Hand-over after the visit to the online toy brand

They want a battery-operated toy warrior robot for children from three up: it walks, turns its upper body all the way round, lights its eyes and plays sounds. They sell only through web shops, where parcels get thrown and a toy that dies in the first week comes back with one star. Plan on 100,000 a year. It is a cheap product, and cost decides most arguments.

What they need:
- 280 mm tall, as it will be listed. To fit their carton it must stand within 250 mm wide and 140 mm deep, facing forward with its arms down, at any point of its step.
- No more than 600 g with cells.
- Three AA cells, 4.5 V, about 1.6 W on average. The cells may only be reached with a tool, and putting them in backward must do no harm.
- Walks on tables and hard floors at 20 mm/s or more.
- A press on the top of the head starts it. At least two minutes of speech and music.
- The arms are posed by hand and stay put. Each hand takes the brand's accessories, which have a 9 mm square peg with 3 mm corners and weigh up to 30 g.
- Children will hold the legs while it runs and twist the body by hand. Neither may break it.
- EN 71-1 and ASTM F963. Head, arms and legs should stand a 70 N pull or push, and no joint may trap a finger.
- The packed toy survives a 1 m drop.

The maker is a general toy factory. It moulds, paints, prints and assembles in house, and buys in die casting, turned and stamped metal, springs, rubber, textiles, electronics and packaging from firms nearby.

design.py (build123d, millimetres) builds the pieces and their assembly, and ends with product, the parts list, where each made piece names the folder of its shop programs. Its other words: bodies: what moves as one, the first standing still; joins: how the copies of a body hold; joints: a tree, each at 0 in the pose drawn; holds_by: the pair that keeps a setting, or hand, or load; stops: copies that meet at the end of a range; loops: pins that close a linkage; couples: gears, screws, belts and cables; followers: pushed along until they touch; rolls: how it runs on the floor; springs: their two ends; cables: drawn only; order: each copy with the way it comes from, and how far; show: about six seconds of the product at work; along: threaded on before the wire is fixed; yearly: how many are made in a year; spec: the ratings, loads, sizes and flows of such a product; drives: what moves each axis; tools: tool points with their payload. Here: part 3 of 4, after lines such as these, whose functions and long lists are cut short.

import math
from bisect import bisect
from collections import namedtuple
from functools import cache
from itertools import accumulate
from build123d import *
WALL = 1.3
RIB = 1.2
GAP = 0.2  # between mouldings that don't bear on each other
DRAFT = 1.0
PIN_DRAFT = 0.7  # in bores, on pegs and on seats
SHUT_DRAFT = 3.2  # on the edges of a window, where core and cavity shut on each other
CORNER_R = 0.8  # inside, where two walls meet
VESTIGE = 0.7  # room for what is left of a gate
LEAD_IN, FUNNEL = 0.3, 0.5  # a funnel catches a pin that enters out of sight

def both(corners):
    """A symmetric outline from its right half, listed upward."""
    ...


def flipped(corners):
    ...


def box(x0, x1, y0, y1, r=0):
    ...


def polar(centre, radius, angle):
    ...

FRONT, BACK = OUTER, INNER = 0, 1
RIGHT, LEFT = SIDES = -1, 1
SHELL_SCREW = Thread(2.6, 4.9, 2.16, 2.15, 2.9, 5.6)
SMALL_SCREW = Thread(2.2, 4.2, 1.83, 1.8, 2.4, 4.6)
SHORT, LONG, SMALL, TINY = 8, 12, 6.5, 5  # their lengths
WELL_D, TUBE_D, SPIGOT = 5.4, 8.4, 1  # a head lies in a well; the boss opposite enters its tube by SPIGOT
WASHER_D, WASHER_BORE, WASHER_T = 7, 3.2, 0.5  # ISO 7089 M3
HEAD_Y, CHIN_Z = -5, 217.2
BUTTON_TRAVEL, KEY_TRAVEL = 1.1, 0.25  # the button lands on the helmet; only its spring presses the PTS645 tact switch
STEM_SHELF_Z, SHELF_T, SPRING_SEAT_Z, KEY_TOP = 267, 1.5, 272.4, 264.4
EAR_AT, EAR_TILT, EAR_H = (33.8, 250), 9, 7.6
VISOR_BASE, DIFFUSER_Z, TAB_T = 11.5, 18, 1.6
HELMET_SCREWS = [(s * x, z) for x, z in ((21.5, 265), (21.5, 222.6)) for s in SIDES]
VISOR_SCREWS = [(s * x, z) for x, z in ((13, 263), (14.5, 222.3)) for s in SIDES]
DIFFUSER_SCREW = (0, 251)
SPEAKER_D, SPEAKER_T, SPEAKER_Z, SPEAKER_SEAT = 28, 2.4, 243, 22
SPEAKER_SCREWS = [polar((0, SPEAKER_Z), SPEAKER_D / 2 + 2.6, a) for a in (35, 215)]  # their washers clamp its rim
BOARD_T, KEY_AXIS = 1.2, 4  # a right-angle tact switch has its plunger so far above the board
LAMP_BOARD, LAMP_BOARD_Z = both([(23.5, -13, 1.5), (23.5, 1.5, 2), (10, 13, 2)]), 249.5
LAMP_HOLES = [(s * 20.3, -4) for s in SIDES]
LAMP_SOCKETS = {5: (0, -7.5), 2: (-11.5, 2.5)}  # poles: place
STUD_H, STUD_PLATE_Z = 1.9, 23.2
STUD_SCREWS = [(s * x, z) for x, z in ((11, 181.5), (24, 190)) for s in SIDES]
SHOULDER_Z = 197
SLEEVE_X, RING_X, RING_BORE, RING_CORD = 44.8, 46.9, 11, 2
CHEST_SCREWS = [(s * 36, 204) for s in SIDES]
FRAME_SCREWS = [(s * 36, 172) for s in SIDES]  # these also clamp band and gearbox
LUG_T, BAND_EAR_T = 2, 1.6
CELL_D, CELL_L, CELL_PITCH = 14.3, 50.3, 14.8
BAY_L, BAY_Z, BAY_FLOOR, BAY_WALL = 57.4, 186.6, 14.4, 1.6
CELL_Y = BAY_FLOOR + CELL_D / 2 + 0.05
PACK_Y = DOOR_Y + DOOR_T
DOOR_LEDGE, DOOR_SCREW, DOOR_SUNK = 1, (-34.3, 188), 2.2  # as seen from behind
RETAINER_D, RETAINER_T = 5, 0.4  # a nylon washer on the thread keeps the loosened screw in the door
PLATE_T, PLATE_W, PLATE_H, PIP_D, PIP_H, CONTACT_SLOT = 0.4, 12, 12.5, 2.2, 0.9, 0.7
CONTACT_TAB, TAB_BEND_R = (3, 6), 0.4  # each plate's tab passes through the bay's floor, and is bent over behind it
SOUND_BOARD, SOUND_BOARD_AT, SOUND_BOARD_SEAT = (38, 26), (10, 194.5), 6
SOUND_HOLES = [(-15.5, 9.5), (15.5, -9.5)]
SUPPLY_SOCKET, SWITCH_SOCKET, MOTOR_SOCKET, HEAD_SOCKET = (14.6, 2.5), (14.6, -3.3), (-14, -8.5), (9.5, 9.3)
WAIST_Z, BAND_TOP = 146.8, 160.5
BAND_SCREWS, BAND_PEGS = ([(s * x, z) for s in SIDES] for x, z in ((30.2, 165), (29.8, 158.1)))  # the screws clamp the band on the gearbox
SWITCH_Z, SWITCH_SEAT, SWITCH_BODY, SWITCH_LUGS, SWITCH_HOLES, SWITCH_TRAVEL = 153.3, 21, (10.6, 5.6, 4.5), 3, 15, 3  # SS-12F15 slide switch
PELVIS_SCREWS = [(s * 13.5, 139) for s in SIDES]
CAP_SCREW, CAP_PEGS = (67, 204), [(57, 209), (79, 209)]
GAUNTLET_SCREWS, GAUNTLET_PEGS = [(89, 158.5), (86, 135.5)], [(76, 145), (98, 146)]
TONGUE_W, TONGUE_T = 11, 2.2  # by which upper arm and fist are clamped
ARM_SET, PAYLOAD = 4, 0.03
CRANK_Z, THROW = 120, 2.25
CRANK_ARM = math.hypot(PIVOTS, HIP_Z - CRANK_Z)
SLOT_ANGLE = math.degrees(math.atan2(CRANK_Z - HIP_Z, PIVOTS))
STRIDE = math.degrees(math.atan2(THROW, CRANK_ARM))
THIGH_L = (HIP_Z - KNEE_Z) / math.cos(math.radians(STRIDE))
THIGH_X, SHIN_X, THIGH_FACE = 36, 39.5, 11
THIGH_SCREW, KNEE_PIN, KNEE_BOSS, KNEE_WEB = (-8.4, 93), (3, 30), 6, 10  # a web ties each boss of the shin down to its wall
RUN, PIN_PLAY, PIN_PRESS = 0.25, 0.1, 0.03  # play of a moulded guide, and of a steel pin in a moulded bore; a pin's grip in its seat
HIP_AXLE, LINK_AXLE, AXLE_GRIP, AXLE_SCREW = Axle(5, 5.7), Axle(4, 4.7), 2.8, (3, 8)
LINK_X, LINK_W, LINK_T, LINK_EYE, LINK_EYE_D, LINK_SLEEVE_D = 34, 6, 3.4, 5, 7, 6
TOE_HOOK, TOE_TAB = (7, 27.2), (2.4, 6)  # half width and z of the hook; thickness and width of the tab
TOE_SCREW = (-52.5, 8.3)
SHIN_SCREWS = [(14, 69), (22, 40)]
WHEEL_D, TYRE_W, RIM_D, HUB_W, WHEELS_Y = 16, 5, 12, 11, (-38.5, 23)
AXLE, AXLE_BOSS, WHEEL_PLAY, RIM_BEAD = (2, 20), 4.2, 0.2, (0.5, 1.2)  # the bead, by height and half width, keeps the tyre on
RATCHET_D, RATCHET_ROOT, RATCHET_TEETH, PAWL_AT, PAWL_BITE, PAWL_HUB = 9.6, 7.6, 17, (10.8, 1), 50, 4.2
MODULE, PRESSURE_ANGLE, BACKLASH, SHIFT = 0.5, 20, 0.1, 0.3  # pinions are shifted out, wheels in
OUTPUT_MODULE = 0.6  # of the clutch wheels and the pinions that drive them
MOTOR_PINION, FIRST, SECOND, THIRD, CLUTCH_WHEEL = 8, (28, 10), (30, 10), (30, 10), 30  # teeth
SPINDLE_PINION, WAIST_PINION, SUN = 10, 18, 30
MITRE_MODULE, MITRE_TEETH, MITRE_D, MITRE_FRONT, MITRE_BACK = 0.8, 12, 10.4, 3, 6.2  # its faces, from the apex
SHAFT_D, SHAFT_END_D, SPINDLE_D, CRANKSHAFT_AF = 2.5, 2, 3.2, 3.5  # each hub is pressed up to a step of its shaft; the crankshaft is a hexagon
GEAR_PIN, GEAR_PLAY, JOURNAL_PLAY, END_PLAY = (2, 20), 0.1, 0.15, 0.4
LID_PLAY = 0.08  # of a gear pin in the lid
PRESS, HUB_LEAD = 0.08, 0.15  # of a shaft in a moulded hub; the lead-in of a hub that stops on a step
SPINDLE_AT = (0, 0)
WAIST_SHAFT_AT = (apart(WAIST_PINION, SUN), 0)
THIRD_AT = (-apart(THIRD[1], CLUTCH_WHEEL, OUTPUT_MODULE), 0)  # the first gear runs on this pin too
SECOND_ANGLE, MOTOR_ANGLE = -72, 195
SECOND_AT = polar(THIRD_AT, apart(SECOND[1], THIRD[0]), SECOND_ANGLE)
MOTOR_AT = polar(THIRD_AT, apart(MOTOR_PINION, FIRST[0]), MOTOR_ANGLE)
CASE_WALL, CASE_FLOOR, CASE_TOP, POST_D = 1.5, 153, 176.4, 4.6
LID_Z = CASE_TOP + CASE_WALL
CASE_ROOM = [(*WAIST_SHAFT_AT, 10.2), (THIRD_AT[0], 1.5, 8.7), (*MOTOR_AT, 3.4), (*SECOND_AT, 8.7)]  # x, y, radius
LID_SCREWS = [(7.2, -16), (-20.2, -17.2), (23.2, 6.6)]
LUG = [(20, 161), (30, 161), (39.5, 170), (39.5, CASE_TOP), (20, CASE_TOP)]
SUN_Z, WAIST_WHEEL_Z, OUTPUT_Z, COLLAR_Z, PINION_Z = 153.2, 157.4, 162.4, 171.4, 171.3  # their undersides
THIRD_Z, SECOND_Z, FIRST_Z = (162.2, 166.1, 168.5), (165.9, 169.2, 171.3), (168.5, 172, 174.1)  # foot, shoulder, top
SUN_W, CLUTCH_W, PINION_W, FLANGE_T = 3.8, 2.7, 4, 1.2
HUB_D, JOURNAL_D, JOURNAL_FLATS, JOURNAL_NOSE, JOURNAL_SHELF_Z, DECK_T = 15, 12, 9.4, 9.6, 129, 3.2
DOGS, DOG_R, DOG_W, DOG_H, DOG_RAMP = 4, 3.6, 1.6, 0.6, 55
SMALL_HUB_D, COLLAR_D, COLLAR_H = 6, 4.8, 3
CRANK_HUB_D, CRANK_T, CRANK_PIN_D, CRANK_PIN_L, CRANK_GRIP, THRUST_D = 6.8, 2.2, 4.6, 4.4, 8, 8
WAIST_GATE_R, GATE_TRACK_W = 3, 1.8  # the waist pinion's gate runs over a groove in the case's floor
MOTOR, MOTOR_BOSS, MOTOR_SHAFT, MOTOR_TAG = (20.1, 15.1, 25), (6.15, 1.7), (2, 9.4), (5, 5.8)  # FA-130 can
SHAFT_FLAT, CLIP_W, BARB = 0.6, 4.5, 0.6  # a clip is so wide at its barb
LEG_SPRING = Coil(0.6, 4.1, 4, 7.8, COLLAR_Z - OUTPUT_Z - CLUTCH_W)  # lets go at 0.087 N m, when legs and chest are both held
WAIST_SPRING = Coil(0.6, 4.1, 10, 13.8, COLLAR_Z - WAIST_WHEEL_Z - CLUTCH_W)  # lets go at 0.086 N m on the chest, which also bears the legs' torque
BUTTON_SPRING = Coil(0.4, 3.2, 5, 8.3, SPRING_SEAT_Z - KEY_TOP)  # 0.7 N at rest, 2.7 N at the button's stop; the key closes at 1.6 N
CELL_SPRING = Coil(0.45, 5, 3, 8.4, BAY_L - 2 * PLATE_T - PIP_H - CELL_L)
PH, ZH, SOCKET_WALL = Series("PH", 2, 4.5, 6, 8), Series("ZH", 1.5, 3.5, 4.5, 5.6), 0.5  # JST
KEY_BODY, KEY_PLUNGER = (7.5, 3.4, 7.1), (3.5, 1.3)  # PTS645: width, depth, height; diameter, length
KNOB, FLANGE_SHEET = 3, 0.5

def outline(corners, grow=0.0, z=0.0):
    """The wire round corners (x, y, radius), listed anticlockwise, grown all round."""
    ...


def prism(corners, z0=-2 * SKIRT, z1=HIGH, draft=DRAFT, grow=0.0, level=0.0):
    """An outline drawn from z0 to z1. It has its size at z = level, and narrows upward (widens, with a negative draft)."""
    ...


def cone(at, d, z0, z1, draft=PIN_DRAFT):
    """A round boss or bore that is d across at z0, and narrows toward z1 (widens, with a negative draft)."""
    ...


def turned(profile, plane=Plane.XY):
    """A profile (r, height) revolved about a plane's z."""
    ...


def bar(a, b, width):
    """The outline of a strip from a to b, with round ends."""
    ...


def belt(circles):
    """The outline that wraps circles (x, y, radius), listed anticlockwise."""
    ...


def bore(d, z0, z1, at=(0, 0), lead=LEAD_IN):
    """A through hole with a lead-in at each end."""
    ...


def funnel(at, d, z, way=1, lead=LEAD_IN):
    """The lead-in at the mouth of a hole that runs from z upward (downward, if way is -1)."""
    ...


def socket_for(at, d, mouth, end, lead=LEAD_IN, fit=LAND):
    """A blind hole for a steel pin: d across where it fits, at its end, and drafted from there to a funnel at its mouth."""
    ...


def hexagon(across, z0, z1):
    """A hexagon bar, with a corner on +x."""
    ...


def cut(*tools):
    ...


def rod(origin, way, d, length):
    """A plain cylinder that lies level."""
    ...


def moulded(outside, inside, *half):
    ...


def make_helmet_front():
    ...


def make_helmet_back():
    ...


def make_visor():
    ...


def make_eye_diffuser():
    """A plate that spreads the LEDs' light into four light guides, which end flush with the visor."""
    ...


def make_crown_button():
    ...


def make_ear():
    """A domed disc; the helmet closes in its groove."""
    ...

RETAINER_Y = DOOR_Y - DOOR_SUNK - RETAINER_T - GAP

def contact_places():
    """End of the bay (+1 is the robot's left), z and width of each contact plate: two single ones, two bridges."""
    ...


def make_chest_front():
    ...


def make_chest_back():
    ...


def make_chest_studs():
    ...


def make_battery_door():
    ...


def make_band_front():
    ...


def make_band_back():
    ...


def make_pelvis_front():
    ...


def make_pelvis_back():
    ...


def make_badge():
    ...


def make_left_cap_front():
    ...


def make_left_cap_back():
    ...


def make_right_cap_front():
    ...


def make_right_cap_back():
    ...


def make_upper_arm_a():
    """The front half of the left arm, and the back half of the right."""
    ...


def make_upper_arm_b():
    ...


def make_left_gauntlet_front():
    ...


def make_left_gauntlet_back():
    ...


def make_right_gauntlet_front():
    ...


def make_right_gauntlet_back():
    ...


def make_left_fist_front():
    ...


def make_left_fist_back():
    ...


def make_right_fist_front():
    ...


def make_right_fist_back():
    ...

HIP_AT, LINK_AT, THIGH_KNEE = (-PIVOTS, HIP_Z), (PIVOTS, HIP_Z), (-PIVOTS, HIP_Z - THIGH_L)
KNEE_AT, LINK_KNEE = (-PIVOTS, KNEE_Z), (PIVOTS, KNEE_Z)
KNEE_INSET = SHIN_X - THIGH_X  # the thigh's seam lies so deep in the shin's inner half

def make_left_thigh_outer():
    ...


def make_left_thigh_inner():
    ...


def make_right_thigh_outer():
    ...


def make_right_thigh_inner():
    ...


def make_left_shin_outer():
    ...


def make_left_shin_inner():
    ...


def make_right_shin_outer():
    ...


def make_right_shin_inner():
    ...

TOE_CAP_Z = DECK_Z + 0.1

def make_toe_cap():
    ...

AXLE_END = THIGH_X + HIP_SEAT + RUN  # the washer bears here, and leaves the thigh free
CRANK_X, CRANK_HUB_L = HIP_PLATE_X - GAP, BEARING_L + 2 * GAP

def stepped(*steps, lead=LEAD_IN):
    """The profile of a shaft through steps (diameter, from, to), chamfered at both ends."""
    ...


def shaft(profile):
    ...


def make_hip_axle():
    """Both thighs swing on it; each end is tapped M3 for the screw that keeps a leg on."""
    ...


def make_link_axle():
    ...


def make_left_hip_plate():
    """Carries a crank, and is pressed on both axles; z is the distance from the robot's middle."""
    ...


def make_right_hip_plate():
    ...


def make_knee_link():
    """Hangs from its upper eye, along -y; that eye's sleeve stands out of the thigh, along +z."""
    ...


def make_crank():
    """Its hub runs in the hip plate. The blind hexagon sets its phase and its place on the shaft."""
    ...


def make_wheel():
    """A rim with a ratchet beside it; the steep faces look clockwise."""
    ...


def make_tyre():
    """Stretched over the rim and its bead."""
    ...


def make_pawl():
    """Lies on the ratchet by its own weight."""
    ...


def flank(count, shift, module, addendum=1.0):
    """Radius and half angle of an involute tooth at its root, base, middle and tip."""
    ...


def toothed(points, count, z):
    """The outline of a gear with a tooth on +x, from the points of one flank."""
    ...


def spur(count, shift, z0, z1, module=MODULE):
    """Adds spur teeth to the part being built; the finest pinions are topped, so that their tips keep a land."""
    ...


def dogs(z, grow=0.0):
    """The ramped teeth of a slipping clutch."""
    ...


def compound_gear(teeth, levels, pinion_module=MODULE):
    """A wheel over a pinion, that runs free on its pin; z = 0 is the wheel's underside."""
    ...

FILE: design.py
def make_first_gear():
    return compound_gear(FIRST, FIRST_Z)


def make_second_gear():
    return compound_gear(SECOND, SECOND_Z)


def make_third_gear():
    return compound_gear(THIRD, THIRD_Z, OUTPUT_MODULE)


def beside_flat(z0, z1):
    """What is ground off the motor's shaft."""
    return prism(box(SHAFT_FLAT, 2, -2, 2), z0, z1, 0)


def make_motor_pinion():
    with BuildPart() as part:
        spur(MOTOR_PINION, SHIFT, 0, PINION_W)
        cut(bore(MOTOR_SHAFT[0] - 0.02, 0, PINION_W, lead=0.15) - beside_flat(-1, PINION_W + 1))
    return part.part


def make_clutch_wheel():
    """Runs free on its shaft; a spring presses its grooves onto the dogs of the pinion below."""
    with BuildPart() as part:
        spur(CLUTCH_WHEEL, -SHIFT, 0, CLUTCH_W, OUTPUT_MODULE)
        cut(*dogs(0, 0.05), bore(SHAFT_D + GEAR_PLAY, 0, CLUTCH_W, lead=HUB_LEAD))
    return part.part


def make_spindle_pinion():
    """z = 0 is the face that carries the dogs."""
    foot = SUN_Z + SUN_W - OUTPUT_Z
    with BuildPart() as part:
        with BuildSketch():
            Circle(DOG_R + 0.4)
        extrude(amount=-FLANGE_T)
        spur(SPINDLE_PINION, SHIFT, foot, -FLANGE_T, OUTPUT_MODULE)
        add(dogs(0))
        cut(bore(SHAFT_D - PRESS, foot, 0, lead=HUB_LEAD))
    return part.part


def make_waist_pinion():
    foot = CASE_FLOOR - WAIST_WHEEL_Z
    with BuildPart() as part:
        spur(WAIST_PINION, 0, foot, 0)
        add(dogs(0))
        cut(bore(SHAFT_END_D - PRESS, foot, 0, lead=HUB_LEAD))
    return part.part


FLATS_Z = (WAIST_Z - DECK_T - 0.1, WAIST_Z + 0.1)


def make_sun_gear():
    """The hollow journal on which the upper body turns; its flats are keyed into the pelvis."""
    nose, step, top = CRANK_Z + MITRE_BACK + 0.4, FLATS_Z[0] - 2, SUN_Z + SUN_W
    with BuildPart() as part:
        add(Solid.make_loft([toothed([(r - less, a - math.degrees(less / r)) for r, a in flank(SUN, 0, MODULE)], SUN, z) for z, less in ((SUN_Z, 0.045), (top, 0))], ruled=True))
        add([cone((0, 0), JOURNAL_D - 0.19, step, SUN_Z, -DRAFT), cone((0, 0), JOURNAL_NOSE - 0.08, nose, step, -0.6)])
        chamfer(part.edges().filter_by(GeomType.CIRCLE).group_by(Axis.Z)[0], LEAD_IN)
        flat = box(JOURNAL_FLATS / 2, JOURNAL_D, -JOURNAL_D, JOURNAL_D)
        cut(*[prism(corners, *FLATS_Z, 0) for corners in (flat, flipped(flat))])
        cut(cone((0, 0), SMALL_HUB_D + JOURNAL_PLAY, nose, top, 0.6))  # the mitre's hub runs in its foot; above it the spindle passes clear
        cut(turned([(4.2, top - 1.6), (5.3, top - 1.6), (5.5, top), (4, top)]))
    return part.part


def mitre(hub):
    """The apex of its cones is the origin; teeth of a spur gear on the back cone, drawn toward the apex."""
    slant, half = MITRE_MODULE * MITRE_TEETH / math.sqrt(2), math.sqrt(0.5)
    heel = [(r * half, 2 * slant * half - r * half, a / half) for r, a in flank(MITRE_TEETH / half, 0, MITRE_MODULE)]  # radius, height, half angle
    with BuildPart() as part:
        add(Solid.make_loft([toothed([(r * z / h, a) for r, h, a in heel], MITRE_TEETH, z) for z in (MITRE_FRONT, MITRE_BACK)], ruled=True))
        add(cone((0, 0), MITRE_D, MITRE_BACK, 0), mode=Mode.INTERSECT)
        add(cone((0, 0), hub, MITRE_BACK, CRANK_X, 0.6))
    return part.part


def make_mitre_gear():
    """On the spindle's foot."""
    with BuildPart() as part:
        add(mitre(SMALL_HUB_D))
        cut(bore(SHAFT_D - PRESS, MITRE_FRONT, CRANK_X, lead=HUB_LEAD))
    return part.part


def make_crank_gear():
    """On the crankshaft, against the left crank's hub; the hip plate takes its thrust."""
    with BuildPart() as part:
        add(mitre(THRUST_D))
        cut(hexagon(CRANKSHAFT_AF - PRESS, MITRE_FRONT, CRANK_X), funnel((0, 0), CRANKSHAFT_AF + LEAD_IN, CRANK_X, -1))
    return part.part


def make_collar():
    with BuildPart() as part:
        Cylinder(COLLAR_D / 2, COLLAR_H, align=(Align.CENTER, Align.CENTER, Align.MIN))
        cut(bore(SHAFT_END_D - PRESS, 0, COLLAR_H, lead=HUB_LEAD))
    return part.part


# Steps (diameter, from, to). No hub passes another's knurl on its way to its step.
SPINDLE = [(SHAFT_D, CRANK_Z + MITRE_FRONT, CRANK_Z + CRANK_X), (SPINDLE_D, CRANK_Z + CRANK_X, SUN_Z + SUN_W), (SHAFT_D, SUN_Z + SUN_W, COLLAR_Z), (SHAFT_END_D, COLLAR_Z, LID_Z)]
WAIST_SHAFT_FOOT = CASE_FLOOR - 2.4
WAIST_SHAFT = [(SHAFT_END_D, WAIST_SHAFT_FOOT, WAIST_WHEEL_Z), (SHAFT_D, WAIST_WHEEL_Z, COLLAR_Z), (SHAFT_END_D, COLLAR_Z, LID_Z)]
CRANKSHAFT_END = CRANK_X + CRANK_GRIP
CRANKSHAFT = stepped((CRANKSHAFT_AF / math.cos(math.radians(30)) + 0.02, -CRANKSHAFT_END, CRANKSHAFT_END), lead=FUNNEL)  # before its flats are formed


def steel_pin(d, z0, z1, lead):
    with BuildPart() as part:
        with BuildSketch(Plane.XY.offset(z0)):
            Circle(d / 2)
        extrude(amount=z1 - z0)
        chamfer(part.edges().filter_by(GeomType.CIRCLE), lead)
    return part.part


def make_spindle():
    """Like the waist shaft and the axles, it is knurled under each hub."""
    return shaft(stepped(*SPINDLE))


def make_waist_shaft():
    return shaft(stepped(*WAIST_SHAFT))


def make_crankshaft():
    with BuildPart() as part:
        add(shaft(CRANKSHAFT))
        add(hexagon(CRANKSHAFT_AF, -CRANKSHAFT_END, CRANKSHAFT_END), mode=Mode.INTERSECT)
    return part.part


# ================================================================ gearbox
PIN_TOP = CASE_TOP + 0.2
PIN_FOOT = PIN_TOP - GEAR_PIN[1]


def lid_ears():
    return [bar(at, Vector(at) * (1 - 5 / Vector(at).length), SMALL_SCREW.boss) for at in LID_SCREWS]


def case_outside():
    under, lug_top = CASE_FLOOR - CASE_WALL, LUG_T / 2 + 0.03
    with BuildPart() as part:
        add(prism(belt(CASE_ROOM), under, CASE_TOP, -PIN_DRAFT, CASE_WALL, CASE_TOP))
        add([prism(corners, CASE_TOP - 8.5, CASE_TOP, -PIN_DRAFT, level=CASE_TOP) for corners in lid_ears()])
        for corners in (LUG, flipped(LUG)):
            add(prism(corners, -LUG_T, LUG_T, 0).moved(Location(Plane.XZ)) & prism(box(-45, 45, -lug_top, lug_top), under, CASE_TOP, -0.55, level=CASE_TOP))
        add([cone(SPINDLE_AT, HUB_D, WAIST_Z + 0.05, under + 0.5, -PIN_DRAFT), cone(WAIST_SHAFT_AT, 5.2, WAIST_SHAFT_FOOT - 1.4, under + 0.5, -DRAFT)])
        add(cone(WAIST_SHAFT_AT, 2 * (WAIST_GATE_R + CASE_WALL) + GATE_TRACK_W, under - VESTIGE, under + 0.5, -DRAFT))  # keeps the floor whole under its groove
        cut(cone(SPINDLE_AT, JOURNAL_D + JOURNAL_PLAY, WAIST_Z, CASE_FLOOR + 1, -DRAFT))
        cut(*[cone(at, 2.2, under - 0.1, PIN_FOOT - 1.3) for at in (THIRD_AT, SECOND_AT)])
        cut(*[rod((x, -LUG_T, 0), (0, 1), SHELL_SCREW.clear, 2 * LUG_T).moved(Pos(0, 0, z)) for x, z in FRAME_SCREWS + BAND_SCREWS])
    return part.part


def case_inside():
    """All that the upper half of the mould fills: the room, less its posts."""
    with BuildPart() as part:
        add(prism(belt(CASE_ROOM), CASE_FLOOR, CASE_TOP + 1, -PIN_DRAFT, level=CASE_TOP))
        fillet(part.faces().sort_by(Axis.Z)[0].edges(), CORNER_R)
        for at, levels in ((THIRD_AT, THIRD_Z), (SECOND_AT, SECOND_Z)):
            cut(cone(at, POST_D - 0.2, levels[0], CASE_FLOOR - 1, -PIN_DRAFT))
            add(socket_for(at, GEAR_PIN[0] - PIN_PRESS, levels[0], PIN_FOOT))
        ledge = bar(*(polar(MOTOR_AT, r, MOTOR_ANGLE) for r in (2.2, 5)), RIB + 0.3)  # keeps the motor's pinion in mesh, should it work loose
        cut(prism(ledge, CASE_FLOOR - 1, PINION_Z - END_PLAY, PIN_DRAFT, level=PINION_Z))
        add(cone(SPINDLE_AT, JOURNAL_D + JOURNAL_PLAY, WAIST_Z, CASE_FLOOR + 1, -DRAFT))
        add([cone(WAIST_SHAFT_AT, SHAFT_END_D + GEAR_PLAY, WAIST_SHAFT_FOOT - 0.1, CASE_FLOOR + 1, 0), funnel(WAIST_SHAFT_AT, SHAFT_END_D + GEAR_PLAY, CASE_FLOOR, -1)])
        inner, outer = (WAIST_GATE_R + s * GATE_TRACK_W / 2 for s in SIDES)
        add(turned([(inner + 0.1, -VESTIGE), (outer - 0.1, -VESTIGE), (outer + 0.1, VESTIGE), (inner - 0.1, VESTIGE)], Plane((*WAIST_SHAFT_AT, CASE_FLOOR))))
        add([cone(at, SMALL_SCREW.pilot + 0.02, CASE_TOP + 1, CASE_TOP - SMALL, 0.6) for at in LID_SCREWS])
        add(prism(box(-60, 60, -40, 40), CASE_TOP, CASE_TOP + 20, 0))
    return part.part


def make_gear_case():
    return moulded(case_outside, case_inside)


def clip_windows():
    """The ways by which the mould reaches under the barbs of the motor's clips."""
    (x, y), (across, _, length) = MOTOR_AT, MOTOR
    face, top = across / 2 + 0.1, LID_Z + length + 0.05
    ways = [box(x - CLIP_W / 2, x + CLIP_W / 2, *sorted((y + s * (face + 1), y + s * (face - 3)))) for s in SIDES]
    between_clips = prism(box(x - 2 * CLIP_W, x + 2 * CLIP_W, y - face, y + face), CASE_TOP - 2, top + 1, 0.6, level=top)
    return [prism(way, CASE_TOP - 1.5, top, SHUT_DRAFT, level=top) & between_clips for way in ways]

def make_gear_lid():
    (x, y), (across, flats, length) = MOTOR_AT, MOTOR
    with BuildPart() as part:
        for s in SIDES:  # clips that snap over the motor's end, and cheeks against its flats
            face, top = s * (across / 2 + 0.1), LID_Z + length + 0.05
            arm = [(face - s * 0.2, LID_Z), (face + s * 2, LID_Z), (face + s * 1.3, top + 2.2), (face + s * 0.5, top + 2.2), (face - s * (BARB + 0.1), top + 0.5), (face - s * (BARB + 0.1), top), (face - s * 0.2, top)]
            add(prism(arm[::s], -CLIP_W, CLIP_W, 0).moved(Location(Plane.YZ)).moved(Pos(x, y, 0))
                & prism(box(x - CLIP_W / 2, x + CLIP_W / 2, -30, 30), LID_Z, top + 3, SHUT_DRAFT, level=top))
            cheek = sorted((x + s * (flats / 2 + 0.1), x + s * (flats / 2 + 1.6)))
            add(prism(box(*cheek, y - 6, y + 6), LID_Z, LID_Z + 8, 0.6, level=LID_Z))
        plate = box(x - flats / 2 - 1.8, x + flats / 2 + 1.8, y - across / 2 - 2.3, y + across / 2 + 2.3, 2)
        add([prism(corners, CASE_TOP, LID_Z, 0) for corners in (plate, *lid_ears())])
        add(prism(belt(CASE_ROOM), CASE_TOP, LID_Z, 0, CASE_WALL))
        add(prism(belt(CASE_ROOM), CASE_TOP - 1, CASE_TOP, -8, -0.1, CASE_TOP) - prism(belt(CASE_ROOM), CASE_TOP - 2, LID_Z, 0, -1.3))
        for at, levels in ((THIRD_AT, FIRST_Z), (SECOND_AT, SECOND_Z)):
            add(cone(at, POST_D - 0.2, levels[-1] + END_PLAY, CASE_TOP, -PIN_DRAFT))
            cut(cone(at, GEAR_PIN[0] + LID_PLAY, PIN_TOP + 0.1, levels[-1], -0.6), funnel(at, GEAR_PIN[0] + LID_PLAY + 0.03, levels[-1] + END_PLAY))
        for at in (SPINDLE_AT, WAIST_SHAFT_AT):
            add(cone(at, COLLAR_D + 0.4, COLLAR_Z + COLLAR_H + GAP, CASE_TOP, -PIN_DRAFT))
            cut(bore(SHAFT_END_D + GEAR_PLAY, COLLAR_Z + COLLAR_H + GAP, LID_Z, at, FUNNEL))
        cut(cone(MOTOR_AT, 9, CASE_TOP - 2, CASE_TOP, 0), cone(MOTOR_AT, MOTOR_BOSS[0] + 0.1, CASE_TOP, LID_Z, 0), *[cone(at, SMALL_SCREW.clear, CASE_TOP, LID_Z, 0) for at in LID_SCREWS])
        cut(*clip_windows())
    return part.part


# ================================================================ springs, contacts and boards
def coil(spring):
    with BuildPart() as part:
        with BuildSketch():
            Circle(spring.outer / 2)
            Circle(spring.outer / 2 - spring.wire, mode=Mode.SUBTRACT)
        extrude(amount=spring.fitted)
    return part.part


def make_leg_clutch_spring():
    return coil(LEG_SPRING)


def make_waist_clutch_spring():
    return coil(WAIST_SPRING)


def make_button_spring():
    return coil(BUTTON_SPRING)


def make_cell_spring():
    return coil(CELL_SPRING)


PIP_Y = CELL_Y - BAY_FLOOR
TAG_HOLE, PILOT_HOLE = ((0, 1.6 - CONTACT_TAB[1]), 1.5), ((0, PIP_Y), 1.5)
END_CONTACT, BRIDGE_CONTACT = (both([(CONTACT_TAB[0] / 2, -CONTACT_TAB[1], 0.6), (CONTACT_TAB[0] / 2, 0, 0.3), (half, 0, 0.6), (half, PLATE_H, 1)]) for half in (PLATE_W / 2, (PLATE_W + CELL_PITCH) / 2))
END_PIPS, BRIDGE_PIPS = [(0, PIP_Y)], [(s * CELL_PITCH / 2, PIP_Y) for s in SIDES]
TAB_BEND = Axis((0, TAB_BEND_R - BAY_WALL - 0.02, PLATE_T + TAB_BEND_R), (-1, 0, 0))
TAB_ALLOWANCE = math.pi / 2 * (TAB_BEND_R + PLATE_T / 2)
BENT_OVER = Pos(TAB_BEND.position) * Rot(-90, 0, 0) * Pos(0, TAB_ALLOWANCE, 0) * Pos(-TAB_BEND.position)  # where the end of a tab goes


def contact(corners, pips, hole):
    """A flat plate with a pip for each cell, which meets a plus pole or centres a spring; y = 0 stands on the bay's floor."""
    with BuildPart() as part:
        extrude(Face(outline(corners)), amount=PLATE_T, dir=(0, 0, 1))
        for at in pips:
            add(cone(at, PIP_D + 2 * PIP_H, PLATE_T, PLATE_T + PIP_H, 45))
            cut(cone(at, PIP_D + 2 * PIP_H, 0, PIP_H, 45))
        with Locations(hole[0]):
            Hole(hole[1] / 2)
    return part.part


def bent_over(plate):
    """A contact as it is fitted, with its tab bent over behind the bay's floor."""
    start = Plane.XZ.offset(-TAB_BEND.position.Y)
    with BuildPart() as part:
        add(plate)
        split(bisect_by=start, keep=Keep.BOTTOM)
        revolve(part.faces().sort_by(Axis.Y)[0], TAB_BEND, 90)
        add(plate.split(start.offset(TAB_ALLOWANCE), Keep.TOP).moved(BENT_OVER))
    return part.part


def make_end_contact():
    return bent_over(contact(END_CONTACT, END_PIPS, TAG_HOLE))


def make_bridge_contact():
    return bent_over(contact(BRIDGE_CONTACT, BRIDGE_PIPS, PILOT_HOLE))


BOARD_HOLE = 2.5
SOUND_OUTLINE = box(-SOUND_BOARD[0] / 2, SOUND_BOARD[0] / 2, -SOUND_BOARD[1] / 2, SOUND_BOARD[1] / 2, 1.5)


def board(corners, holes):
    with BuildPart() as part:
        extrude(Face(outline(corners)), amount=BOARD_T, dir=(0, 0, 1))
        with Locations(*holes):
            Hole(BOARD_HOLE / 2)
    return part.part


def make_sound_board():
    return board(SOUND_OUTLINE, SOUND_HOLES)


def make_lamp_board():
    return board(LAMP_BOARD, LAMP_HOLES)


# ================================================================ bought parts
def make_screw(thread, length):
    """Pan-head tapping screw with a cross recess."""
    r, head, high = thread.d / 2, thread.head / 2, thread.head_h
    with BuildPart() as part:
        add(turned([(0, -length), (0.2 * r, -length), (r, 1.6 * r - length), (r, 0), (head, 0), (head, 0.58 * high), (0.67 * head, high), (0, high)]))
        with BuildSketch(Plane.XY.offset(high)):
            Rectangle(thread.d, thread.d / 4)
            Rectangle(thread.d / 4, thread.d)
        extrude(amount=-high / 2, mode=Mode.SUBTRACT)
    return part.part


def make_axle_screw():
    """ISO 7045 pan head screw."""
    (d, length), head, high = AXLE_SCREW, 2.8, 2.4
    with BuildPart() as part:
        add(turned([(0, -length), (d / 2 - 0.3, -length), (d / 2, 0.3 - length), (d / 2, 0), (head, 0), (head, 0.58 * high), (0.67 * head, high), (0, high)]))
        with BuildSketch(Plane.XY.offset(high)):
            Rectangle(d, d / 4)
            Rectangle(d / 4, d)
        extrude(amount=-high / 2, mode=Mode.SUBTRACT)
    return part.part


def make_washer(d, hole, thickness):
    with BuildPart() as part:
        with BuildSketch():
            Circle(d / 2)
            Circle(hole / 2, mode=Mode.SUBTRACT)
        extrude(amount=thickness)
    return part.part


def make_dowel(d, length):
    """ISO 2338."""
    return steel_pin(d, 0, length, d / 10)


def make_shoulder_ring():
    with BuildPart() as part:
        Torus((RING_BORE + RING_CORD) / 2, RING_CORD / 2)
    return part.part


def make_cell():
    r, can = CELL_D / 2, CELL_L - 1.2
    with BuildPart() as part:
        add(turned([(0, 0), (r - 0.4, 0), (r, 0.5), (r, can - 0.5), (r - 0.4, can), (2.55, can), (2.55, CELL_L), (0, CELL_L)]))
    return part.part


def make_motor():
    """The shaft points down; the flats face x."""
    across, flats, length = MOTOR
    with BuildPart() as part:
        with BuildSketch():
            Circle(across / 2)
            Rectangle(flats, across, mode=Mode.INTERSECT)
        extrude(amount=length)
        add([cone((0, 0), MOTOR_BOSS[0], 0, -MOTOR_BOSS[1], 0), cone((0, 0), 10, length, length + 2, 0)])
        with Locations([(MOTOR_TAG[0], s * MOTOR_TAG[1], length + 1.75) for s in SIDES]):
            Box(2, 0.4, 3.5)
        Hole(MOTOR_SHAFT[0] / 2 + 0.03)
    return part.part


def make_rotor():
    with BuildPart() as part:
        add(steel_pin(MOTOR_SHAFT[0], -MOTOR_SHAFT[1], MOTOR[2] + 2, 0.2))
        cut(beside_flat(-MOTOR_SHAFT[1], PINION_Z + PINION_W - LID_Z))
    return part.part


def make_capacitor():
    """A disc whose leads reach the motor's tags."""
    with BuildPart() as part:
        with Locations((-3, 0, 0.7)):
            Cylinder(2.5, 1.8)
        with Locations([(-0.3, s * (MOTOR_TAG[1] + 0.8) / 2, 0) for s in SIDES]):
            Box(0.5, MOTOR_TAG[1] - 1.2, 0.5)
        with Locations([(-1, s * 1.25, 0) for s in SIDES]):
            Box(1.6, 0.5, 0.5)
    return part.part


def make_speaker():
    """Its face is z = 0, its magnet below."""
    r = SPEAKER_D / 2
    with BuildPart() as part:
        add(turned([(0, -6.4), (6.5, -6.4), (6.5, -3.6), (r - 2.5, -SPEAKER_T), (r, -SPEAKER_T), (r, 0), (r - 1.4, 0), (4, -1.8), (0, -1)]))
        with Locations([(x, 9, -3.4) for x in (-2, 2)]):
            Box(2, 2, 1.6)
    return part.part


def socket_length(poles, series):
    return (poles + 1) * series.pitch - 0.1


def plug_body(poles, series, grow=0.0):
    """The body of a plug, with the rib that keys it."""
    half, side = socket_length(poles, series) / 2 - SOCKET_WALL, series.wide / 2 - SOCKET_WALL
    return prism(both([(1, -series.wide / 2), (1, -side), (half, -side), (half, side)]), 1.5, series.high, 0, grow)


def make_socket(poles, series=PH):
    with BuildPart() as part:
        Box(socket_length(poles, series), series.wide, series.high, align=(Align.CENTER, Align.CENTER, Align.MIN))
        cut(plug_body(poles, series))
    return part.part


def make_plug(poles, series=PH):
    with BuildPart() as part:
        add(plug_body(poles, series, 0.02))
        with BuildSketch(Plane.XY.offset(series.high)):
            Rectangle(socket_length(poles, series), series.wide)
        extrude(amount=series.plugged - series.high)
    return part.part


def make_key_switch():
    """A right-angle tact switch: z is the plunger's axis, z = 0 its top, and the board lies toward +y."""
    (wide, deep, high), (d, proud) = KEY_BODY, KEY_PLUNGER
    with BuildPart() as part:
        add(prism(box(-wide / 2, wide / 2, KEY_AXIS - high, KEY_AXIS), -proud - deep, -proud, 0))
        cut(cone((0, 0), d + 0.1, -proud - 1, 0, 0), cone((0, 0), d + 1.1, -proud - 1, -proud - 1.6 - KEY_TRAVEL, 0))
    return part.part


def make_key_plunger():
    d, proud = KEY_PLUNGER
    with BuildPart() as part:
        add([cone((0, 0), d, 0, -proud - 1, 0), cone((0, 0), d + 1, -proud - 1, -proud - 1.6, 0)])
    return part.part


def make_slide_switch():
    """z = 0 is the face that bears on the bosses."""
    (long, wide, deep), reach = SWITCH_BODY, (SWITCH_TRAVEL + KNOB) / 2
    with BuildPart() as part:
        with BuildSketch():
            RectangleRounded(SWITCH_HOLES + 4.6, wide, 1)
            with Locations([(s * SWITCH_HOLES / 2, 0) for s in SIDES]):
                Circle(SMALL_SCREW.clear / 2, mode=Mode.SUBTRACT)
        extrude(amount=-FLANGE_SHEET)
        add(prism(box(-long / 2, long / 2, -wide / 2, wide / 2), -deep - FLANGE_SHEET, 0, 0))
        with Locations([(k * SWITCH_TRAVEL, 0, -deep - FLANGE_SHEET - SWITCH_LUGS / 2) for k in (-1, 0, 1)]):
            Box(0.4, 1.6, SWITCH_LUGS)
        cut(prism(box(-reach, reach, -KNOB / 2 - 0.05, KNOB / 2 + 0.05), -1, 1, 0), prism(box(-reach - 1.3, reach + 1.3, -2.25, 2.25), -3, -FLANGE_SHEET, 0))
    return part.part


def make_switch_knob():
    with BuildPart() as part:
        add([prism(box(-2.7, 2.7, -2.2, 2.2), -2.95, -FLANGE_SHEET - 0.05, 0), prism(box(-KNOB / 2, KNOB / 2, -KNOB / 2, KNOB / 2), -1, 8, 0)])
    return part.part


# ================================================================ places
X, Y, Z = (1, 0, 0), (0, 1, 0), (0, 0, 1)
AHEAD_OF, BELOW = (0, -1, 0), (0, 0, -1)
LIMBS = (LEFT, RIGHT)  # the order in which their copies are numbered
FACING = [Location(Plane.XZ), Location(Plane((0, 0, 0), x_dir=(-1, 0, 0), z_dir=Y))]  # front and back halves
SIDEWAYS = {s: Location(Plane((0, 0, 0), x_dir=(0, s, 0), z_dir=(s, 0, 0))) for s in SIDES}
HEAD = [Pos(0, HEAD_Y, 0) * frame for frame in FACING]
OVER = Rot(180, 0, 0)


def swung(y, z, angle):
    return Pos(0, y, z) * Rot(angle, 0, 0) * Pos(0, -y, -z)


ARM = [swung(0, SHOULDER_Z, -ARM_SET) * frame for frame in FACING]
STEP = {s: s * THIGH_L * math.sin(math.radians(STRIDE)) for s in SIDES}  # how far each foot stands behind the middle
CRANK_PIN = {s: (s * (CRANK_X + CRANK_HUB_L + CRANK_T + CRANK_PIN_L / 2), *polar((0, CRANK_Z), s * THROW, SLOT_ANGLE + 90)) for s in SIDES}
WHEEL_AT = [(s * SHIN_X, y + STEP[s], WHEEL_D / 2) for s in LIMBS for y in WHEELS_Y]
PAWL_PIVOT = [(x, y + PAWL_AT[0], z + PAWL_AT[1]) for x, y, z in WHEEL_AT]
SOUND_PLACE = Pos(SOUND_BOARD_AT[0], SOUND_BOARD_SEAT, SOUND_BOARD_AT[1]) * FACING[FRONT]
LAMP_PLACE = Pos(0, KEY_AXIS + BOARD_T, LAMP_BOARD_Z) * HEAD[FRONT]
SMALL_SOCKETS = [SOUND_PLACE * Pos(*SUPPLY_SOCKET, BOARD_T), LAMP_PLACE * Pos(*LAMP_SOCKETS[2], BOARD_T)]
MOTOR_PLUG = SOUND_PLACE * Pos(*MOTOR_SOCKET, BOARD_T)  # three poles, the middle one empty, so that it fits nowhere else
SWITCH_PLUG = SOUND_PLACE * Pos(*SWITCH_SOCKET, BOARD_T)  # of a finer series, for the same reason
LINK_SOCKETS = [SOUND_PLACE * Pos(*HEAD_SOCKET, BOARD_T), LAMP_PLACE * Pos(*LAMP_SOCKETS[5], BOARD_T)]
SWITCH_PLACE = FACING[BACK] * Pos(0, SWITCH_Z, SWITCH_SEAT)
SPEAKER_PLACE = HEAD[BACK] * Pos(0, SPEAKER_Z, SPEAKER_SEAT)
TAG_AT = (MOTOR_AT[0] + MOTOR_TAG[0], MOTOR_AT[1], LID_Z + MOTOR[2] + 2.7)


def thigh_place(side, half):
    return swung(*HIP_AT, side * STRIDE) * Pos(side * THIGH_X, 0, 0) * SIDEWAYS[side if half == OUTER else -side]


def shin_place(side, half):
    return Pos(side * SHIN_X, STEP[side], 0) * SIDEWAYS[side if half == OUTER else -side]


def from_behind(side, at, floor):
    """A screw in a well of an arm's back half, or of a leg's inner half."""
    return Pos(-side * at[0], at[1], floor)


def ear_place(side):
    (out, up), (x, z) = polar((0, 0), 1, EAR_TILT), EAR_AT
    return Location(Plane((side * x, HEAD_Y, z), x_dir=(-side * up, 0, out), z_dir=(side * out, 0, up)))


def bay_end(end, z, y=CELL_Y, inset=0.0):
    """A place on an end wall of the cell bay, looking into it."""
    return Pos(end * (BAY_L / 2 - inset), y, z) * Location(Plane((0, 0, 0), x_dir=(0, 0, end), z_dir=(-end, 0, 0)))


CELL_ROWS = [(BAY_Z + CELL_PITCH, RIGHT), (BAY_Z, LEFT), (BAY_Z - CELL_PITCH, RIGHT)]  # z, and the end with the minus pole


def meshed(at, teeth, turn, other, other_teeth):
    """The turn of a gear whose teeth lie in the gaps of the given one."""
    way = math.degrees(math.atan2(other[1] - at[1], other[0] - at[0]))
    return way + 180 + 180 / other_teeth - (turn - way) * teeth / other_teeth


WAIST_TURN = meshed(SPINDLE_AT, SUN, 0, WAIST_SHAFT_AT, WAIST_PINION)
SPINDLE_TURN = meshed(WAIST_SHAFT_AT, CLUTCH_WHEEL, WAIST_TURN, SPINDLE_AT, SPINDLE_PINION)
THIRD_TURN = meshed(SPINDLE_AT, CLUTCH_WHEEL, SPINDLE_TURN, THIRD_AT, THIRD[1])
SECOND_TURN = meshed(THIRD_AT, THIRD[0], THIRD_TURN, SECOND_AT, SECOND[1])
FIRST_TURN = meshed(SECOND_AT, SECOND[0], SECOND_TURN, THIRD_AT, FIRST[1])
MOTOR_TURN = meshed(THIRD_AT, FIRST[0], FIRST_TURN, MOTOR_AT, MOTOR_PINION)
CLUTCHES = [Pos(*SPINDLE_AT, OUTPUT_Z) * Rot(0, 0, SPINDLE_TURN), Pos(*WAIST_SHAFT_AT, WAIST_WHEEL_Z) * Rot(0, 0, WAIST_TURN)]
CRANK_TURN = SLOT_ANGLE + 90
CRANK_PLACE = Pos(0, 0, CRANK_Z) * Rot(CRANK_TURN, 0, 0)
MITRE_TURN = 90 + 180 / MITRE_TEETH - CRANK_TURN

if __name__ == "__main__":
    screw, long_screw = make_screw(SHELL_SCREW, SHORT), make_screw(SHELL_SCREW, LONG)
    small_screw, tiny_screw, washer = make_screw(SMALL_SCREW, SMALL), make_screw(SMALL_SCREW, TINY), make_washer(WASHER_D, WASHER_BORE, WASHER_T)
    ear, toe_cap, link, crank, axle_screw = make_ear(), make_toe_cap(), make_knee_link(), make_crank(), make_axle_screw()
    wheel, tyre, pawl, clutch_wheel, collar = make_wheel(), make_tyre(), make_pawl(), make_clutch_wheel(), make_collar()
    axle, knee_pin, gear_pin, shoulder_ring = make_dowel(*AXLE), make_dowel(*KNEE_PIN), make_dowel(*GEAR_PIN), make_shoulder_ring()
    cell, cell_spring, end_contact, bridge_contact = make_cell(), make_cell_spring(), make_end_contact(), make_bridge_contact()
    small_socket, small_plug, link_socket, link_plug = make_socket(2), make_plug(2), make_socket(5), make_plug(5)
    upper_arm_a, upper_arm_b = make_upper_arm_a(), make_upper_arm_b()
    speaker_washers = [HEAD[BACK] * Pos(*at, SPEAKER_SEAT - SPEAKER_T) * OVER for at in SPEAKER_SCREWS]
    hip_washers = [Pos(s * AXLE_END, *HIP_AT) * SIDEWAYS[s] for s in LIMBS]
    on_washer = Pos(0, 0, WASHER_T)
    assembly = Compound(children=[
        FACING[FRONT] * make_pelvis_front(),  # Pelvis front-1
        FACING[BACK] * make_pelvis_back(),  # Pelvis back-1
        FACING[FRONT] * make_badge(),  # Badge-1
        *[FACING[BACK] * Pos(*at, SPIGOT + WALL) * screw for at in PELVIS_SCREWS],  # Pelvis screw
        SIDEWAYS[LEFT] * make_left_hip_plate(),  # Left hip plate-1
        SIDEWAYS[RIGHT] * make_right_hip_plate(),  # Right hip plate-1
        Pos(0, *HIP_AT) * SIDEWAYS[LEFT] * make_hip_axle(),  # Hip axle-1
        Pos(0, *LINK_AT) * SIDEWAYS[LEFT] * make_link_axle(),  # Link axle-1
        *[place * washer for place in hip_washers],  # Hip washer
        *[place * on_washer * axle_screw for place in hip_washers],  # Hip screw
        CRANK_PLACE * SIDEWAYS[LEFT] * make_crankshaft(),  # Crankshaft-1
        *[CRANK_PLACE * Pos(s * CRANK_X, 0, 0) * SIDEWAYS[s] * crank for s in LIMBS],  # Crank
        CRANK_PLACE * SIDEWAYS[LEFT] * make_crank_gear(),  # Crank gear-1
        Pos(*SPINDLE_AT, CRANK_Z) * Rot(0, 0, MITRE_TURN) * make_mitre_gear(),  # Mitre gear-1
        Pos(*SPINDLE_AT) * make_sun_gear(),  # Sun gear-1

        Pos(*SPINDLE_AT) * make_gear_case(),  # Gear case-1
        Pos(*SPINDLE_AT) * make_gear_lid(),  # Gear lid-1
        *[Pos(*at, LID_Z) * small_screw for at in LID_SCREWS],  # Lid screw
        *[Pos(*at, PIN_FOOT) * gear_pin for at in (THIRD_AT, SECOND_AT)],  # Gear pin
        Pos(*SPINDLE_AT) * make_spindle(),  # Spindle-1
        Pos(*WAIST_SHAFT_AT) * make_waist_shaft(),  # Waist shaft-1
        CLUTCHES[0] * make_spindle_pinion(),  # Spindle pinion-1
        CLUTCHES[1] * make_waist_pinion(),  # Waist pinion-1
        *[place * clutch_wheel for place in CLUTCHES],  # Clutch wheel
        CLUTCHES[0] * Pos(0, 0, CLUTCH_W) * make_leg_clutch_spring(),  # Leg clutch spring-1
        CLUTCHES[1] * Pos(0, 0, CLUTCH_W) * make_waist_clutch_spring(),  # Waist clutch spring-1
        *[Pos(*at, COLLAR_Z) * collar for at in (SPINDLE_AT, WAIST_SHAFT_AT)],  # Collar
        Pos(*THIRD_AT, THIRD_Z[1]) * Rot(0, 0, THIRD_TURN) * make_third_gear(),  # Third gear-1
        Pos(*SECOND_AT, SECOND_Z[1]) * Rot(0, 0, SECOND_TURN) * make_second_gear(),  # Second gear-1
        Pos(*THIRD_AT, FIRST_Z[1]) * Rot(0, 0, FIRST_TURN) * make_first_gear(),  # First gear-1
        Pos(*MOTOR_AT, PINION_Z) * Rot(0, 0, MOTOR_TURN) * make_motor_pinion(),  # Motor pinion-1
        Pos(*MOTOR_AT, LID_Z) * make_motor(),  # Motor-1
        Pos(*MOTOR_AT, LID_Z) * Rot(0, 0, MOTOR_TURN) * make_rotor(),  # Rotor-1
        Pos(*TAG_AT) * make_capacitor(),  # Motor capacitor-1

        FACING[FRONT] * make_band_front(),  # Band front-1
        FACING[BACK] * make_band_back(),  # Band back-1
        *[FACING[BACK] * Pos(*at, LUG_T / 2 + BAND_EAR_T) * long_screw for at in BAND_SCREWS],  # Band screw
        SWITCH_PLACE * make_slide_switch(),  # Main switch-1
        SWITCH_PLACE * Pos(SWITCH_TRAVEL / 2, 0, 0) * make_switch_knob(),  # Switch knob-1
        *[SWITCH_PLACE * Pos(s * SWITCH_HOLES / 2, 0, -FLANGE_SHEET) * OVER * tiny_screw for s in SIDES],  # Switch screw
        FACING[FRONT] * make_chest_front(),  # Chest front-1
        FACING[BACK] * make_chest_back(),  # Chest back-1
        *[FACING[BACK] * Pos(*at, SPIGOT + WALL) * screw for at in CHEST_SCREWS],  # Chest screw
        *[FACING[BACK] * Pos(*at, LUG_T / 2 + BAND_EAR_T + WALL) * long_screw for at in FRAME_SCREWS],  # Frame screw
        FACING[FRONT] * make_chest_studs(),  # Chest studs-1
        *[FACING[FRONT] * Pos(*at, STUD_PLATE_Z - TAB_T) * OVER * small_screw for at in STUD_SCREWS],  # Stud screw
        FACING[BACK] * make_battery_door(),  # Battery door-1
        FACING[BACK] * Pos(*DOOR_SCREW, PACK_Y - DOOR_SUNK) * screw,  # Door screw-1
        FACING[BACK] * Pos(*DOOR_SCREW, RETAINER_Y) * make_washer(RETAINER_D, SHELL_SCREW.d, RETAINER_T),  # Screw retainer-1
        *[bay_end(end, z, BAY_FLOOR) * end_contact for end, z, _ in contact_places()[:2]],  # End contact
        *[bay_end(end, z, BAY_FLOOR) * bridge_contact for end, z, _ in contact_places()[2:]],  # Bridge contact
        *[bay_end(end, z, inset=PLATE_T) * cell_spring for z, end in CELL_ROWS],  # Cell spring
        *[bay_end(end, z, inset=PLATE_T + CELL_SPRING.fitted) * cell for z, end in CELL_ROWS],  # Cell
        SOUND_PLACE * make_sound_board(),  # Sound board-1
        *[SOUND_PLACE * Pos(*at, BOARD_T) * small_screw for at in SOUND_HOLES],  # Sound board screw
        *[place * small_socket for place in SMALL_SOCKETS],  # Two-pole socket
        *[place * small_plug for place in SMALL_SOCKETS],  # Two-pole plug
        MOTOR_PLUG * make_socket(3),  # Three-pole socket-1
        MOTOR_PLUG * make_plug(3),  # Three-pole plug-1
        SWITCH_PLUG * make_socket(2, ZH),  # Switch socket-1
        SWITCH_PLUG * make_plug(2, ZH),  # Switch plug-1
        *[place * link_socket for place in LINK_SOCKETS],  # Five-pole socket
        *[place * link_plug for place in LINK_SOCKETS],  # Five-pole plug

        HEAD[FRONT] * make_helmet_front(),  # Helmet front-1
        HEAD[BACK] * make_helmet_back(),  # Helmet back-1
        *[HEAD[BACK] * Pos(*at, SPIGOT + WALL) * screw for at in HELMET_SCREWS],  # Helmet screw
        *[ear_place(s) * ear for s in LIMBS],  # Ear
        HEAD[FRONT] * make_visor(),  # Visor-1
        *[HEAD[FRONT] * Pos(*at, VISOR_BASE) * OVER * small_screw for at in VISOR_SCREWS],  # Visor screw
        HEAD[FRONT] * make_eye_diffuser(),  # Eye diffuser-1
        HEAD[FRONT] * Pos(*DIFFUSER_SCREW, DIFFUSER_Z - TAB_T) * OVER * small_screw,  # Diffuser screw-1
        LAMP_PLACE * make_lamp_board(),  # Lamp board-1
        *[LAMP_PLACE * Pos(*at, BOARD_T) * small_screw for at in LAMP_HOLES],  # Lamp board screw
        Pos(0, HEAD_Y, KEY_TOP) * make_key_switch(),  # Key switch-1
        Pos(0, HEAD_Y, KEY_TOP) * make_key_plunger(),  # Key plunger-1
        SPEAKER_PLACE * make_speaker(),  # Speaker-1
        *[place * washer for place in speaker_washers],  # Speaker washer
        *[place * on_washer * screw for place in speaker_washers],  # Speaker screw
        Pos(0, HEAD_Y, 0) * make_crown_button(),  # Crown button-1
        Pos(0, HEAD_Y, KEY_TOP) * make_button_spring(),  # Button spring-1

        ARM[FRONT] * make_left_cap_front(),  # Left cap front-1
        ARM[BACK] * make_left_cap_back(),  # Left cap back-1
        ARM[FRONT] * make_right_cap_front(),  # Right cap front-1
        ARM[BACK] * make_right_cap_back(),  # Right cap back-1
        *[ARM[half] * upper_arm_a for half in (FRONT, BACK)],  # Upper arm A
        *[ARM[half] * upper_arm_b for half in (BACK, FRONT)],  # Upper arm B
        ARM[FRONT] * make_left_gauntlet_front(),  # Left gauntlet front-1
        ARM[BACK] * make_left_gauntlet_back(),  # Left gauntlet back-1
        ARM[FRONT] * make_right_gauntlet_front(),  # Right gauntlet front-1
        ARM[BACK] * make_right_gauntlet_back(),  # Right gauntlet back-1
        ARM[FRONT] * make_left_fist_front(),  # Left fist front-1
        ARM[BACK] * make_left_fist_back(),  # Left fist back-1
        ARM[FRONT] * make_right_fist_front(),  # Right fist front-1
        ARM[BACK] * make_right_fist_back(),  # Right fist back-1
        *[ARM[BACK] * from_behind(s, at, TONGUE_T + WALL) * long_screw for s in LIMBS for at in (CAP_SCREW, *GAUNTLET_SCREWS)],  # Arm screw

        *[Pos(s * RING_X, 0, SHOULDER_Z) * SIDEWAYS[s] * shoulder_ring for s in LIMBS],  # Shoulder ring

        thigh_place(LEFT, OUTER) * make_left_thigh_outer(),  # Left thigh outer-1
        thigh_place(LEFT, INNER) * make_left_thigh_inner(),  # Left thigh inner-1
        thigh_place(RIGHT, OUTER) * make_right_thigh_outer(),  # Right thigh outer-1
        thigh_place(RIGHT, INNER) * make_right_thigh_inner(),  # Right thigh inner-1
        *[thigh_place(s, INNER) * from_behind(s, THIGH_SCREW, SPIGOT + WALL) * screw for s in LIMBS],  # Thigh screw
        *[Pos(s * LINK_X, *LINK_AT) * Rot(s * STRIDE, 0, 0) * SIDEWAYS[-s] * link for s in LIMBS],  # Knee link
        *[shin_place(s, OUTER) * Pos(s * y, z, -KNEE_INSET - KNEE_PIN[1] / 2) * knee_pin for s in LIMBS for y, z in (KNEE_AT, LINK_KNEE)],  # Knee pin
        shin_place(LEFT, OUTER) * make_left_shin_outer(),  # Left shin outer-1
        shin_place(LEFT, INNER) * make_left_shin_inner(),  # Left shin inner-1
        shin_place(RIGHT, OUTER) * make_right_shin_outer(),  # Right shin outer-1
        shin_place(RIGHT, INNER) * make_right_shin_inner(),  # Right shin inner-1
        *[shin_place(s, INNER) * from_behind(s, at, SPIGOT + WALL) * screw for s in LIMBS for at in SHIN_SCREWS],  # Shin screw
        *[shin_place(s, INNER) * from_behind(s, TOE_SCREW, TOE_TAB[0] / 2 + WALL) * long_screw for s in LIMBS],  # Toe screw
        *[Pos(s * SHIN_X, STEP[s], TOE_CAP_Z) * toe_cap for s in LIMBS],  # Toe cap
        *[Pos(*at) * SIDEWAYS[LEFT] * wheel for at in WHEEL_AT],  # Wheel
        *[Pos(*at) * SIDEWAYS[LEFT] * tyre for at in WHEEL_AT],  # Tyre
        *[Pos(*at) * SIDEWAYS[LEFT] * pawl for at in PAWL_PIVOT],  # Pawl
        *[Pos(x - AXLE[1] / 2, y, z) * SIDEWAYS[LEFT] * axle for x, y, z in WHEEL_AT],  # Axle
        *[Pos(x - AXLE[1] / 2, y, z) * SIDEWAYS[LEFT] * axle for x, y, z in PAWL_PIVOT],  # Pawl pin
    ])


# ================================================================ product
WHITE, LIME, CHARCOAL, BLACK = "#f1efe8 plastic", "#8fd11c plastic", "#3c4046 plastic", "#151517 plastic"
GREY, RED, NATURAL = "#8e9092 plastic", "#b3202a plastic", "#efe9d6 plastic"
NAMED = {LEFT: "Left", RIGHT: "Right"}
NUMBER = {LEFT: 1, RIGHT: 2}
SOUND_SOCKETS = [f"{kind} socket-1" for kind in ("Two-pole", "Three-pole", "Five-pole", "Switch")]
FEET = [(s, f"{NAMED[s].lower()} {end}") for s in LIMBS for end in ("front", "rear")]

# The chest carries the waist pinion round the sun, and the motor round the spindle.
PER_WAIST = SUN / WAIST_PINION * CLUTCH_WHEEL / SPINDLE_PINION  # turns of the spindle in the chest, to one of the waist
STRIDES = PER_WAIST - 1  # turns of the crank to one of the waist
REDUCTION = FIRST[0] / MOTOR_PINION * SECOND[0] / FIRST[1] * THIRD[0] / SECOND[1] * CLUTCH_WHEEL / THIRD[1] * PER_WAIST / STRIDES
WALK = 4 * THIGH_L * THROW / CRANK_ARM  # mm to a turn of the crank


def made(material, finish, *names, **facts):
    return {name: {"folder": name.lower().replace(" ", "_"), "material": material, "finish": finish, **facts} for name in names}


def bought(what, *names, **facts):
    return {name: {"bought": what, **facts} for name in names}


def pairs(part, *halves):
    return [f"{side} {part} {half}" for side in NAMED.values() for half in halves]


def ones(*names):
    return [f"{name}-1" for name in names]


def several(name, last, first=1):
    return [f"{name}-{n}" for n in range(first, last + 1)]


def hinge(name, on, at, axis, **more):
    return {"name": name, "type": "hinge", "on": on, "moves": name, "at": at, "axis": axis, **more}


def gearing(follows, drive, ratio, *between, **more):
    return {"follows": follows, "drive": drive, "ratio": ratio, "between": between, **more}


def put(copies, way=None, travel=30, **more):
    return {"put": [copies] if isinstance(copies, str) else copies, **({"from": tuple(way), "travel": travel} if way else {}), **more}


def group(name, *steps):
    return {"group": name, "steps": steps}


def point(place, *at):
    return tuple((place * Pos(*at)).position)


def pole(socket, number, poles, out=0, series=PH):
    return point(socket, (number - (poles + 1) / 2) * series.pitch, 0, series.plugged + out)


def lead(colour, *points):
    """A 28 AWG wire; all of them stay in the upper body."""
    ways = [(Vector(b) - Vector(a)).normalized() for a, b in zip(points, points[1:])]
    return {"d": 0.9, "finish": f"{colour} plastic", "through": [["chest", p, tuple((a + b).normalized())] for p, a, b in zip(points, [ways[0], *ways], [*ways, ways[-1]])]}


def leads():
    (supply, speaker), (chest, head), (x, y, z) = SMALL_SOCKETS, LINK_SOCKETS, TAG_AT
    minus, plus = (point(bay_end(end, level, BAY_FLOOR) * BENT_OVER, 0, TAG_HOLE[0][1] - TAG_HOLE[1] / 2, 0) for end, level, _ in contact_places()[:2])
    common, closed = (point(SWITCH_PLACE, -k * SWITCH_TRAVEL, 0.8, -SWITCH_BODY[2] - FLANGE_SHEET - SWITCH_LUGS / 2) for k in (0, 1))
    return [
        lead("red", plus, (26, 9.3, 201), (30.6, 7.6, 199.5), (31.6, 2, 198.5), (30, -6, 199.5), (25.5, -9, 199), pole(supply, 1, 2, 3), pole(supply, 1, 2)),
        lead("black", minus, (-27, 9.5, 172.3), (-31, 8.5, 175.5), (-32.5, 6, 182), (-32.5, -10, 189), (-24, -17.5, 192), (0, -15, 196), (20, -12.5, 196), pole(supply, 2, 2, 3), pole(supply, 2, 2)),
        lead("orange", common, (0.6, 14.5, 158), (5, 14.3, 160.6), (19, 14.5, 160.6), (25, 11, 165), (28.5, 10.3, 174), (31.5, 8.3, 181), (32.7, 3, 186), (31.5, -4, 188), (27, -9, 189), pole(SWITCH_PLUG, 1, 2, 5, ZH), pole(SWITCH_PLUG, 1, 2, 0, ZH)),
        lead("orange", closed, (4.2, 14.5, 157), (8, 14.3, 158.8), (20, 14, 158.8), (25.4, 9.6, 163), (28.2, 8.3, 174), (31, 6, 182), (31.5, -3, 190), (28.5, -7.5, 191), pole(SWITCH_PLUG, 2, 2, 5, ZH), pole(SWITCH_PLUG, 2, 2, 0, ZH)),
        lead("blue", pole(MOTOR_PLUG, 1, 3), pole(MOTOR_PLUG, 1, 3, 3), (-6.5, -10, 192), (-9, -9, 202), (x + 3.5, y - MOTOR_TAG[1], z), (x + 1, y - MOTOR_TAG[1], z)),
        lead("red", pole(MOTOR_PLUG, 3, 3), pole(MOTOR_PLUG, 3, 3, 3), (-3, -8, 192), (-7.5, -2, 201), (x + 4, y + MOTOR_TAG[1] - 1, z), (x + 1, y + MOTOR_TAG[1], z)),
        *[lead(colour, pole(chest, n, 5), pole(chest, n, 5, 2 + n / 2), (9 + n, -7.5 - n, 205), (2 + n, -4 - n / 2, 212), (1.2 * (n - 3), -5, 220), (1.6 * (n - 3), -13.5, 234), pole(head, n, 5, 3), pole(head, n, 5))
          for n, colour in enumerate(("red", "yellow", "blue", "white", "black"), 1)],
        *[lead(colour, pole(speaker, n, 2), pole(speaker, n, 2, 2.5), (n - 17.5, -11.5, 257 + n), (n - 17.5, -2, 259.5 + n), (n - 12, 7, 256 + n), point(SPEAKER_PLACE, 6 - 4 * n, 10, -7), point(SPEAKER_PLACE, 6 - 4 * n, 9, -4.2))
          for n, colour in enumerate(("red", "blue"), 1)]]


def arm_steps(s):
    side, n, (ahead, behind) = NAMED[s], NUMBER[s], (Vector(point(frame, 0, 0, 1)) - Vector(point(frame, 0, 0, 0)) for frame in ARM)
    upper = [f"Upper arm {letter}-{n}" for letter in "AB"][::s]
    return group(f"{side} arm", put(f"{side} gauntlet front-1"), put(f"{side} fist front-1", behind), put(f"{side} fist back-1", behind),
                 put(upper[FRONT], behind), put(upper[BACK], behind), put(f"{side} gauntlet back-1", behind), put(f"{side} cap front-1", ahead), put(f"{side} cap back-1", behind),
                 put(several("Arm screw", 3 * n, 3 * n - 2), behind), put(f"Shoulder ring-{n}", (-s, 0, 0), 10))
